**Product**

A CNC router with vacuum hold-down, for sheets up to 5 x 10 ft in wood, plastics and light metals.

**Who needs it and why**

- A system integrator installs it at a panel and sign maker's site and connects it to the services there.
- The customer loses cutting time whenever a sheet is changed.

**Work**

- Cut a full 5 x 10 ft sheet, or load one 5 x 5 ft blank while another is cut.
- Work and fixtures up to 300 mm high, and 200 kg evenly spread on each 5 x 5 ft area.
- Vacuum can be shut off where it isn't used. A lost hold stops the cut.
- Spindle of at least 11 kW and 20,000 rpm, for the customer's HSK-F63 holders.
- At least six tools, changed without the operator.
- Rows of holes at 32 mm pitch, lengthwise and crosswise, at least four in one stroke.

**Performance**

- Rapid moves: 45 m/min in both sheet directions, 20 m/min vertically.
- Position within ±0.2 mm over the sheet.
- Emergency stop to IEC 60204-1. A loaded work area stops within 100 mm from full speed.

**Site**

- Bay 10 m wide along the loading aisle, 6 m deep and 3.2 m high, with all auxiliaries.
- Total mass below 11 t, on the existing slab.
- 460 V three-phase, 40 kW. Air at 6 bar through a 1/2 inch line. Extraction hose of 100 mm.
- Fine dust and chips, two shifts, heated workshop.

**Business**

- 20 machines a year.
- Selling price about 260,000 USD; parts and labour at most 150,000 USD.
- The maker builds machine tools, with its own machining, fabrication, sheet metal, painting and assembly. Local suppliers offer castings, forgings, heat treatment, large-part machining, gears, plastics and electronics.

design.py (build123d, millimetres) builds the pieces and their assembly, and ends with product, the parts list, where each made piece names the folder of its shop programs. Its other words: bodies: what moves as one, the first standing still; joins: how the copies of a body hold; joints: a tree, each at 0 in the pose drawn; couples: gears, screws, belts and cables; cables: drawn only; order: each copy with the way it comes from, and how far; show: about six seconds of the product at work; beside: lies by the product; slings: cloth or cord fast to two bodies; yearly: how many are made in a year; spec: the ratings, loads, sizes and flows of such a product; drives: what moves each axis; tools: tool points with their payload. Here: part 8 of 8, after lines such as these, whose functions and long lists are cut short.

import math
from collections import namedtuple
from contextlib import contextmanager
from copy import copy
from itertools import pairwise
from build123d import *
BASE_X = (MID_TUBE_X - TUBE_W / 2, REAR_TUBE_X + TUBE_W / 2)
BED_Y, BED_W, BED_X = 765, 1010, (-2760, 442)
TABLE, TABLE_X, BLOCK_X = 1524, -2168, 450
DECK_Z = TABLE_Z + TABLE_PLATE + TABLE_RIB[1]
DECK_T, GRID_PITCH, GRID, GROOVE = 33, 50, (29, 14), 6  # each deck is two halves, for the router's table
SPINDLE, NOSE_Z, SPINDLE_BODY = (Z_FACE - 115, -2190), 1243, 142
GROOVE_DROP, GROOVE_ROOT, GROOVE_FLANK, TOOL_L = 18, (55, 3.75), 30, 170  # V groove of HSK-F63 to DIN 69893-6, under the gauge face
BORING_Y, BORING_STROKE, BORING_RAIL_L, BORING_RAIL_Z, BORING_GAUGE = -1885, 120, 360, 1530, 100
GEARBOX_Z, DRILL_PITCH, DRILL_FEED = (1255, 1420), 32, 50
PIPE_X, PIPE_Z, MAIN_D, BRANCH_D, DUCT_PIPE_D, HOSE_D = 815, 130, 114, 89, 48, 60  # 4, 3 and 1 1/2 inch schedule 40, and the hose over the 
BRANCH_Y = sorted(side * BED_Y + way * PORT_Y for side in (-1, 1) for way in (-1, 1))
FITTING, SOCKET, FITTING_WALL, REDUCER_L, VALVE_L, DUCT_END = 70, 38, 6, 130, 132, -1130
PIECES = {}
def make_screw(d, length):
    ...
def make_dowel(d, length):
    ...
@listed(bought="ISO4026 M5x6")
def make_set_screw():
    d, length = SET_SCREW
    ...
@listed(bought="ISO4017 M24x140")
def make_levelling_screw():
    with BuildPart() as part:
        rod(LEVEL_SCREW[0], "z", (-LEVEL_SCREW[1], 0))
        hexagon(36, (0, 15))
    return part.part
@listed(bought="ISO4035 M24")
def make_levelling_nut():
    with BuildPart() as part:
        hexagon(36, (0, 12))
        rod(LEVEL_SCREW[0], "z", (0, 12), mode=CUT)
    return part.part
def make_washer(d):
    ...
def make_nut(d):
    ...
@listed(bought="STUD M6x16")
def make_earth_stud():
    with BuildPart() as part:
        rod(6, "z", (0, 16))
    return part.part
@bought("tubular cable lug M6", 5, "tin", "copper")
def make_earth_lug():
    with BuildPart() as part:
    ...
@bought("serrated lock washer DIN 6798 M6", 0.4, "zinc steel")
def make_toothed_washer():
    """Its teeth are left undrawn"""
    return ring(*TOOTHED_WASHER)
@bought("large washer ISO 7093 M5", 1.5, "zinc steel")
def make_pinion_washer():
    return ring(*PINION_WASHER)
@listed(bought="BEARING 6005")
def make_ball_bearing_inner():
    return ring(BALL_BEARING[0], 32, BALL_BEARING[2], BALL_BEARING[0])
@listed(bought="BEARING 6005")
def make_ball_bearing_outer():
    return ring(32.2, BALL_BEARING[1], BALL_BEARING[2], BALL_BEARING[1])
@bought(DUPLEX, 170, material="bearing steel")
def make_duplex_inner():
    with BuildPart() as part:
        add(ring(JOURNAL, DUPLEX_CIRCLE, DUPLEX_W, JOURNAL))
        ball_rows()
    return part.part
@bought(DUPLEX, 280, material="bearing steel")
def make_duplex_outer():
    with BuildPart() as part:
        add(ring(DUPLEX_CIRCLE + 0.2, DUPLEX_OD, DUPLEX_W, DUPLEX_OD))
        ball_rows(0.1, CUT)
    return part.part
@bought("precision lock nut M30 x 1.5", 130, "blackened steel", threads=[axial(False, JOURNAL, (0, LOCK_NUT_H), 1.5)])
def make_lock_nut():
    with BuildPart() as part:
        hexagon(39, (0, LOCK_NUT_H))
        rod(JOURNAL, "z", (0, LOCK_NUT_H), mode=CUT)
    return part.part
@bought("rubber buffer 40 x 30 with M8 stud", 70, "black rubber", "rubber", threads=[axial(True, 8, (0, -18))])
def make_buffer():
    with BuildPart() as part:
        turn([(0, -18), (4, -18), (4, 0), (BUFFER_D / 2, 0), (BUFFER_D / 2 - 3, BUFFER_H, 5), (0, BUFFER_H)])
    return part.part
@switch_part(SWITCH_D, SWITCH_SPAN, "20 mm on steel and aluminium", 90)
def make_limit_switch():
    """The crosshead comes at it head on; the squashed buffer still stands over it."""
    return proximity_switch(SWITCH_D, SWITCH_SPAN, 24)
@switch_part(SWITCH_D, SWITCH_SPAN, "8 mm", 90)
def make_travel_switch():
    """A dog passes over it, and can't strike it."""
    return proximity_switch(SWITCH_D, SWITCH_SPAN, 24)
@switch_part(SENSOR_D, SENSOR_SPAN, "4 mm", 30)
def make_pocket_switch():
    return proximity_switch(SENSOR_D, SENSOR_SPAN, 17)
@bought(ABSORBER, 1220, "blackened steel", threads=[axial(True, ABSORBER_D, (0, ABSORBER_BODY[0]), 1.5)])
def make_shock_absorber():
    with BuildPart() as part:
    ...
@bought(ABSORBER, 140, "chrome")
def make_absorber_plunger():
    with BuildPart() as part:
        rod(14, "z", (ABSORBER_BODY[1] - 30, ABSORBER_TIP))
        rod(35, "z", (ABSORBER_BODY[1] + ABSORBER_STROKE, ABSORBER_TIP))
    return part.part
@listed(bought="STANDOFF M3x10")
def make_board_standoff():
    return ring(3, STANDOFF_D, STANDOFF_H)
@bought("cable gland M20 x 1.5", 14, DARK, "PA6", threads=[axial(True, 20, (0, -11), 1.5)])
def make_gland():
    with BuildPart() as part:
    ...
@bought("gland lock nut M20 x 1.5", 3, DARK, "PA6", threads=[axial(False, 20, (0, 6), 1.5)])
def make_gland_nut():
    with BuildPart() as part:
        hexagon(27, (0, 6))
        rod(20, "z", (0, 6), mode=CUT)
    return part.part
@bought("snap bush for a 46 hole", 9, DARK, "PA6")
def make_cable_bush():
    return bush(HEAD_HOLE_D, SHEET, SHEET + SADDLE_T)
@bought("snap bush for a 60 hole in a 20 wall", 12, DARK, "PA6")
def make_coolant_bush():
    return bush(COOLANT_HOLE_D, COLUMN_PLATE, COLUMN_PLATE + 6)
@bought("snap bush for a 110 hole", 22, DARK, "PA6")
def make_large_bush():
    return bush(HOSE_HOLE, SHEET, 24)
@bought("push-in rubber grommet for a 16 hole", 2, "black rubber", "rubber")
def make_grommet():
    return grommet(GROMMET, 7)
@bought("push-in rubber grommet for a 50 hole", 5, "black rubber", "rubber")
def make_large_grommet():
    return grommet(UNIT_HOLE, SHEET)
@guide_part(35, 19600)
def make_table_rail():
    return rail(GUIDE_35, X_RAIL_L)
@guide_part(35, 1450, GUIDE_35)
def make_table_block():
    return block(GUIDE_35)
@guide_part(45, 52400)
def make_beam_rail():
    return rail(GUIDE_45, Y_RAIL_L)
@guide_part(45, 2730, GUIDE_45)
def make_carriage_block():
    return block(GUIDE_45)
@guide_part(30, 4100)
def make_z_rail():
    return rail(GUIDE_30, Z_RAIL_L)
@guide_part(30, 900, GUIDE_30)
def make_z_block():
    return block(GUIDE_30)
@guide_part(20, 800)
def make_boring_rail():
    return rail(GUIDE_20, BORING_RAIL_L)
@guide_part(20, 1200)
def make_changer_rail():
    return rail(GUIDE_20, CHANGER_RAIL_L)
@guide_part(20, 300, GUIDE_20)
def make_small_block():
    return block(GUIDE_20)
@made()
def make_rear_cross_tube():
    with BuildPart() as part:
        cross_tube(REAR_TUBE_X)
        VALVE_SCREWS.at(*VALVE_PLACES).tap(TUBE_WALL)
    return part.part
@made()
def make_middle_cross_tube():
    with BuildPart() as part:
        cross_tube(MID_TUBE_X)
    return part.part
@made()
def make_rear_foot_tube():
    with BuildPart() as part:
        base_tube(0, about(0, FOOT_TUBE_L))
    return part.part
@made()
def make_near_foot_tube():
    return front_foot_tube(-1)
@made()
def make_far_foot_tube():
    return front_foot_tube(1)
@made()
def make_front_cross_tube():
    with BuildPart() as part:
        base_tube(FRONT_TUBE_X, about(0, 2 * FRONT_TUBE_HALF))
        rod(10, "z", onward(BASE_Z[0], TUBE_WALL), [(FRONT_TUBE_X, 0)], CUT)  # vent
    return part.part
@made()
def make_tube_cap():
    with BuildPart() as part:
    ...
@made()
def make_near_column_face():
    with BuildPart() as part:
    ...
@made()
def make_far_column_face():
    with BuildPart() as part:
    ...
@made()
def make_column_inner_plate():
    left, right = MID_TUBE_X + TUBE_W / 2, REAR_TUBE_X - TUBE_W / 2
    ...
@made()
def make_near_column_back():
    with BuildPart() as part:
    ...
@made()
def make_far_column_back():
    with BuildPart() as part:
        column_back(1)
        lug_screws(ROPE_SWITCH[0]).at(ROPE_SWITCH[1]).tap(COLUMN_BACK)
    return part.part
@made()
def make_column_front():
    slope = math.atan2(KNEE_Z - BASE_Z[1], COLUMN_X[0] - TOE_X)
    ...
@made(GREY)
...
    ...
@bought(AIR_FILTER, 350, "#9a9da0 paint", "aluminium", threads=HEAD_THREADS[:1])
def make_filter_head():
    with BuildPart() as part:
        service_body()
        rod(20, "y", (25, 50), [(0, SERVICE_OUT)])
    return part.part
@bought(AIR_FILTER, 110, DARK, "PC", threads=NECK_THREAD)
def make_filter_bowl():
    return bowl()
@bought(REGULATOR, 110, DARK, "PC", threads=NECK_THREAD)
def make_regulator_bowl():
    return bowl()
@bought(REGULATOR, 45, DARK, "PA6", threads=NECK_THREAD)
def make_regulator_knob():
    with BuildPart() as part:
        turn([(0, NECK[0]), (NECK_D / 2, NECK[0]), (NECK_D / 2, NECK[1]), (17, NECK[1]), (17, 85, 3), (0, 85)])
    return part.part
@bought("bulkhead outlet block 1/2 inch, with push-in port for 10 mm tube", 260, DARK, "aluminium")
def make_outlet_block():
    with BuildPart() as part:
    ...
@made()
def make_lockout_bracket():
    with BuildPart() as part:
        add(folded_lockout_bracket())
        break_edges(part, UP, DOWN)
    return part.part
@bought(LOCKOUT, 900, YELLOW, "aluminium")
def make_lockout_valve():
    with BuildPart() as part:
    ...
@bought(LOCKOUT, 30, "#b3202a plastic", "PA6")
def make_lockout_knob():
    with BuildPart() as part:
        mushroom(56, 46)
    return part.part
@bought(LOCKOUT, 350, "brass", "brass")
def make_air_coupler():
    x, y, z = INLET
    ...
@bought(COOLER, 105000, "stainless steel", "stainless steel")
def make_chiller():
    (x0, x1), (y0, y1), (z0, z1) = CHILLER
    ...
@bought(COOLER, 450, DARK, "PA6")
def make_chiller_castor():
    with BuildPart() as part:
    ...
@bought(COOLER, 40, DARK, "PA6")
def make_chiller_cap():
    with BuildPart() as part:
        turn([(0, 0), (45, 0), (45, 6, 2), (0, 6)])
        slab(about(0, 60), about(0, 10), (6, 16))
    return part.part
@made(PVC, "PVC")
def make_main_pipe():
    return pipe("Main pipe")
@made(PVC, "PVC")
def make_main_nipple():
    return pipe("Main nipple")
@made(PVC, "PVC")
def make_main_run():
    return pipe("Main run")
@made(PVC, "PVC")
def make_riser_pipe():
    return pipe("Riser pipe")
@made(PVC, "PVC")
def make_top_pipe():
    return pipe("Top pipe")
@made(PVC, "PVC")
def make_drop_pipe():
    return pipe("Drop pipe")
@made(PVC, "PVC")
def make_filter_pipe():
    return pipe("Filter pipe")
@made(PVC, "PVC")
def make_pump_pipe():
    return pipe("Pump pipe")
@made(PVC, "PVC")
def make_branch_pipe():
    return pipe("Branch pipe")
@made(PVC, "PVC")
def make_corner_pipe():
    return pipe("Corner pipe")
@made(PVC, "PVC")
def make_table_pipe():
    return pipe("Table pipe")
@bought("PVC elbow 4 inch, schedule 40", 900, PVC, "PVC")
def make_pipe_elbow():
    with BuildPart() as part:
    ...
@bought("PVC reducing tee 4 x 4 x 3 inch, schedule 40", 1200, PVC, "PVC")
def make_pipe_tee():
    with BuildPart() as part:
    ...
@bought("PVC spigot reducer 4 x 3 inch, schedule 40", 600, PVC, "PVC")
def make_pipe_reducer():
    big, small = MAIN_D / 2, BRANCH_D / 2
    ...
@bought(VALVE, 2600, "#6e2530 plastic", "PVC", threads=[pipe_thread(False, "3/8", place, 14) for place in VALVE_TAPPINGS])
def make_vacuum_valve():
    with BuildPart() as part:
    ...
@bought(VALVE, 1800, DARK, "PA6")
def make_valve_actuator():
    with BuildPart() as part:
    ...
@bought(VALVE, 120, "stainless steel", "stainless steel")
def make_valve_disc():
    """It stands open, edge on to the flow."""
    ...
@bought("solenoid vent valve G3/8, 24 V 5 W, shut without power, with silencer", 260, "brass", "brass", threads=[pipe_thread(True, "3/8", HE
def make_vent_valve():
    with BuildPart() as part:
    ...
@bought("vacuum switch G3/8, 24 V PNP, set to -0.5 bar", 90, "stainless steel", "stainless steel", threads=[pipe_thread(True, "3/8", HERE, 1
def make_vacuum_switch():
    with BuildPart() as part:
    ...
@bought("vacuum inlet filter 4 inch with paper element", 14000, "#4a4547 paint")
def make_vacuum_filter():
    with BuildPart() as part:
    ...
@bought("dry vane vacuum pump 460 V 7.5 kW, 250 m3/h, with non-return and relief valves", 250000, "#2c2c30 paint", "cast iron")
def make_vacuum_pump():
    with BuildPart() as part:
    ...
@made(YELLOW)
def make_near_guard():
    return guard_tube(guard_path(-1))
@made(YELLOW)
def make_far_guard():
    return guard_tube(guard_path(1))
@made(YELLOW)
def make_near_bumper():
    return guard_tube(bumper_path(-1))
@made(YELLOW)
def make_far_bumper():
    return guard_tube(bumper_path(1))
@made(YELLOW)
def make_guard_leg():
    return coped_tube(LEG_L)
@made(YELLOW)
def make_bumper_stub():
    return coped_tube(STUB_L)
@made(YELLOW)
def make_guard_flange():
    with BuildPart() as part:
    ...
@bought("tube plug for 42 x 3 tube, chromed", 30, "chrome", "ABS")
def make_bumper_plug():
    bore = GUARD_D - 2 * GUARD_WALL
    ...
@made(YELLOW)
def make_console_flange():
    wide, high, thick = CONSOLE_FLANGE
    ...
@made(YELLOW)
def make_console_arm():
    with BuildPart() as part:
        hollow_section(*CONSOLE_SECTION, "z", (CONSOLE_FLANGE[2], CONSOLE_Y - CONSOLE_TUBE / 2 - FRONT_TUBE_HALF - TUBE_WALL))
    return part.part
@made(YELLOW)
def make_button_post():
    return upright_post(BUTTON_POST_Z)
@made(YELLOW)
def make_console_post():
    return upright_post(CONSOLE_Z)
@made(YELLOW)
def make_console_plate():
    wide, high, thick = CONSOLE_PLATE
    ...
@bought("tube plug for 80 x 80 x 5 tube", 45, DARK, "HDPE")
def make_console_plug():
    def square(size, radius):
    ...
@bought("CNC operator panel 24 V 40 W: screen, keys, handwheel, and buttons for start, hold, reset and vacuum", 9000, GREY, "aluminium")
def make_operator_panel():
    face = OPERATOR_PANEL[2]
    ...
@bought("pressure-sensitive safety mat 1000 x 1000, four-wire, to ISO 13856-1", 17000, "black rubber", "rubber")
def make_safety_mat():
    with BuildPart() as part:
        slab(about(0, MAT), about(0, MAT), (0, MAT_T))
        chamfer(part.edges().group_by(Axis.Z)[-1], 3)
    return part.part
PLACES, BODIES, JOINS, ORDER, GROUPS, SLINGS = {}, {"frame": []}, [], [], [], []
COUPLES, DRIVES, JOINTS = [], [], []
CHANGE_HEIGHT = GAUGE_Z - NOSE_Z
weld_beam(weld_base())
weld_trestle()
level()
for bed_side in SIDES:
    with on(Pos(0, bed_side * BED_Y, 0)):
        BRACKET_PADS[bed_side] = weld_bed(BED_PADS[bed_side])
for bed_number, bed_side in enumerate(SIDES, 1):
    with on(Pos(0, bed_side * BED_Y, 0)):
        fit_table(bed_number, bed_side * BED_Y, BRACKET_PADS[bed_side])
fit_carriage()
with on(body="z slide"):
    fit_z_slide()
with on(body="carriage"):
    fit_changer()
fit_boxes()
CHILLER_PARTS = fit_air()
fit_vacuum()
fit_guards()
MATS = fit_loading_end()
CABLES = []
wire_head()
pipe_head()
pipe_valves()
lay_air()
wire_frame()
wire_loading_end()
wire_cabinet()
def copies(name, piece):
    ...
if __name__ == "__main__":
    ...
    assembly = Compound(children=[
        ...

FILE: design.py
        *copies("Dowel 12x50", make_dowel(12, 50)),  # Dowel 12x50
        *copies("Dowel 12x60", make_dowel(12, 60)),  # Dowel 12x60
        *copies("Nut M6", make_nut(6)),  # Nut M6
        *copies("Nut M12", make_nut(12)),  # Nut M12
        *copies("Screw M3x8", make_screw(3, 8)),  # Screw M3x8
        *copies("Screw M4x16", make_screw(4, 16)),  # Screw M4x16
        *copies("Screw M5x8", make_screw(5, 8)),  # Screw M5x8
        *copies("Screw M5x10", make_screw(5, 10)),  # Screw M5x10
        *copies("Screw M5x12", make_screw(5, 12)),  # Screw M5x12
        *copies("Screw M5x16", make_screw(5, 16)),  # Screw M5x16
        *copies("Screw M5x20", make_screw(5, 20)),  # Screw M5x20
        *copies("Screw M5x25", make_screw(5, 25)),  # Screw M5x25
        *copies("Screw M5x55", make_screw(5, 55)),  # Screw M5x55
        *copies("Screw M6x16", make_screw(6, 16)),  # Screw M6x16
        *copies("Screw M6x20", make_screw(6, 20)),  # Screw M6x20
        *copies("Screw M6x25", make_screw(6, 25)),  # Screw M6x25
        *copies("Screw M6x30", make_screw(6, 30)),  # Screw M6x30
        *copies("Screw M6x35", make_screw(6, 35)),  # Screw M6x35
        *copies("Screw M6x55", make_screw(6, 55)),  # Screw M6x55
        *copies("Screw M8x16", make_screw(8, 16)),  # Screw M8x16
        *copies("Screw M8x20", make_screw(8, 20)),  # Screw M8x20
        *copies("Screw M8x30", make_screw(8, 30)),  # Screw M8x30
        *copies("Screw M8x40", make_screw(8, 40)),  # Screw M8x40
        *copies("Screw M8x50", make_screw(8, 50)),  # Screw M8x50
        *copies("Screw M8x60", make_screw(8, 60)),  # Screw M8x60
        *copies("Screw M8x65", make_screw(8, 65)),  # Screw M8x65
        *copies("Screw M8x90", make_screw(8, 90)),  # Screw M8x90
        *copies("Screw M8x150", make_screw(8, 150)),  # Screw M8x150
        *copies("Screw M10x16", make_screw(10, 16)),  # Screw M10x16
        *copies("Screw M10x25", make_screw(10, 25)),  # Screw M10x25
        *copies("Screw M10x35", make_screw(10, 35)),  # Screw M10x35
        *copies("Screw M10x40", make_screw(10, 40)),  # Screw M10x40
        *copies("Screw M10x45", make_screw(10, 45)),  # Screw M10x45
        *copies("Screw M10x50", make_screw(10, 50)),  # Screw M10x50
        *copies("Screw M10x60", make_screw(10, 60)),  # Screw M10x60
        *copies("Screw M12x35", make_screw(12, 35)),  # Screw M12x35
        *copies("Screw M12x40", make_screw(12, 40)),  # Screw M12x40
        *copies("Screw M12x45", make_screw(12, 45)),  # Screw M12x45
        *copies("Screw M12x60", make_screw(12, 60)),  # Screw M12x60
        *copies("Screw M12x65", make_screw(12, 65)),  # Screw M12x65
        *copies("Screw M20x55", make_screw(20, 55)),  # Screw M20x55
        *copies("Washer M6", make_washer(6)),  # Washer M6
        *copies("Washer M10", make_washer(10)),  # Washer M10
        *copies("Washer M12", make_washer(12)),  # Washer M12
    ])

product = {
    "name": "Fixed-bridge twin-table CNC router, 5 x 10 ft",
    "yearly": 20,

    "pieces": PIECES,
    "bodies": BODIES,
    # Welds are MIG fillets and butts, and those of the tables are airtight. PVC is solvent cemented, for which glue is the nearest word
    # Base, beam, beds and carriage are stress relieved, and their seats and pads are milled after that. Dowel holes are reamed through both pieces once these
    # are lined up. The tables on their blocks, the nut housings and the posts of the beam's screw are set on shims, which are left out
    # Screws in and on moving parts are set in threadlocker; blocks and ball nuts have their own grease nipples.
    "joins": JOINS,
    "joints": JOINTS,
    "couples": COUPLES,
    "drives": DRIVES,
    "tools": [{"on": "Tool holder-1", "at": [*SPINDLE, NOSE_Z - TOOL_L], "payload_kg": 3},
              *[{"on": f"Table plate-{k}", "at": [TABLE_X, y, DECK_Z + DECK_T], "payload_kg": 250} for k, y in ((1, -BED_Y), (2, BED_Y))]],
    "slings": SLINGS,
    # Supply rails
    #   460 V three-phase, 80 A: fused disconnect switch and main breaker; then the starters of the pump (13 A) and the chiller (4 A), 4 A fuses for the
    #     24 V supply, and the drive contactor. Each starter has a circuit breaker of its own, which trips at 13 times its setting.
    #   460 V behind the contactor, 65 A: 40 A fuses for the spindle inverter (32 A), 25 A fuses for the transformer (19 A), the boring motor's starter (4 A).
    #   200 V three-phase, 43 A: from the transformer along the four servo amplifiers, which share one DC link and the 6 ohm braking resistor.
    #   24 V, 20 A: control unit, operator panel, safety relay, starters' coils, Z brake (1 A), valve board (0.4 A), drills' valves (0.4 A), carousel and its
    #     brake (2.3 A), vacuum and vent valves, switches and cabinet fan.
    #   Earth: from the disconnect switch to the earth bar, and from it a wire each to the cabinet, its door, the frame, the junction box and the carriage box.
    #     Each motor's cable has its own earth core. A cable that is drawn as one holds all the cores of its circuit
    # Drivers and inputs; each cable that runs in the chain is in two lengths, which plug together in the junction box. The motors' plugs are wired on site.
    #   Table motors: amplifiers 1 and 2, 4 x 4 mm2 (20 A, 56 A peak) and an encoder cable each, under the base.
    #   Carriage motor: amplifier 3, 4 x 4 mm2 and encoder cable, through the beam, the chain and the saddle.
    #   Z motor and its brake: amplifier 4 and its brake output, 4 x 2.5 + 2 x 1 mm2 and encoder cable, through the chain and glands 3 and 4.
    #   Spindle: inverter, 4 x 6 mm2, gland 7. Boring motor: its starter, 4 x 1.5 mm2, gland 8.
    #   One cable from the control unit through the chain to the terminal strip. From there: the valve board (oiler, drawbar, air blast, hood, boring slide,
    #     changer, and the lower Z switch) and the upper Z switch, gland 1; the spindle's clamp, tool and speed sensors, the reed switches and the nine drills'
    #     valves, gland 9; the carousel's driver, whose motor, brake and encoder share gland 10 with its home and pocket switches and the changer's reed switches.
    #   Table and carriage switches, the pressure switches, the chiller's flow switch, the operator panel and the four vacuum valves: the control unit, a cable
    #     each. A zone's vent valve opens when its vacuum valve has shut; if its vacuum switch opens during a cut, the control stops the feeds and the spindle.
    #   Four stop buttons, the trip rope and eight mats: both channels of the safety relay, for a stop of category 1 to IEC 60204-1. Its instant contacts
    #     order a quick stop, which halts a loaded table in 56 mm and 0.15 s. After 0.5 s the Z brake is shut and the amplifiers' torque is taken off, and they
    #     short their motors. After 5 s the inverter has braked the spindle, and the drive contactor opens. The pump runs on, so that the work stays held.
    #     A travel switch orders the same quick stop. The reset is on the operator panel.
    #     The mats beside a table that is parked for loading may be muted only once the carousel's switch is worked out and fitted. Until then they stop a cut.
    "cables": CABLES,
    "order": ORDER,
    "beside": CHILLER_PARTS + MATS,  # the mats lie on the floor, and the chiller stands on its castors at the end of its hoses
    "show": [
        {"move": {"table 1": 650, "carriage": 950, "hood": 235, "spindle": 720}, "seconds": 1.2},
        {"move": {"z slide": -210, "spindle": 1440}, "seconds": 0.5},
        {"move": {"table 1": 1600, "spindle": 2520}, "seconds": 0.9, "steady": True},
        {"move": {"carriage": 1900, "table 2": 1100, "spindle": 3600}, "seconds": 0.9, "steady": True},
        {"move": {"z slide": -60, "hood": 0, "carriage": 2700, "boring slide": BORING_STROKE, "drill 1": 720}, "seconds": 0.9},
        {"move": {"z slide": -139, "drill feed 1": DRILL_FEED, "drill 1": 1440}, "seconds": 0.4},
        {"move": {"z slide": CHANGE_HEIGHT, "boring slide": 0, "drill feed 1": 0, "table 1": 300, "carousel": 45, "valve 1": 90, "valve 2": 90}, "seconds": 0.8},
        {"move": {"changer": 305, "table 2": 500}, "seconds": 0.7},
    ],
    "spec": {
        "grams": 9_500_000,
        "volts": 460,
        "watts": 40_000,
        "flows": [{"of": "air", "bar": 0.8, "in": [BASE_X[1] + 10, y, PIPE_Z], "out": [BASE_X[1] + VALVE_L + 10, y, PIPE_Z],
                   "open": {f"valve {k}": 0}, "shut": {f"valve {k}": 90}} for k, y in enumerate(BRANCH_Y, 1)],
    },
}
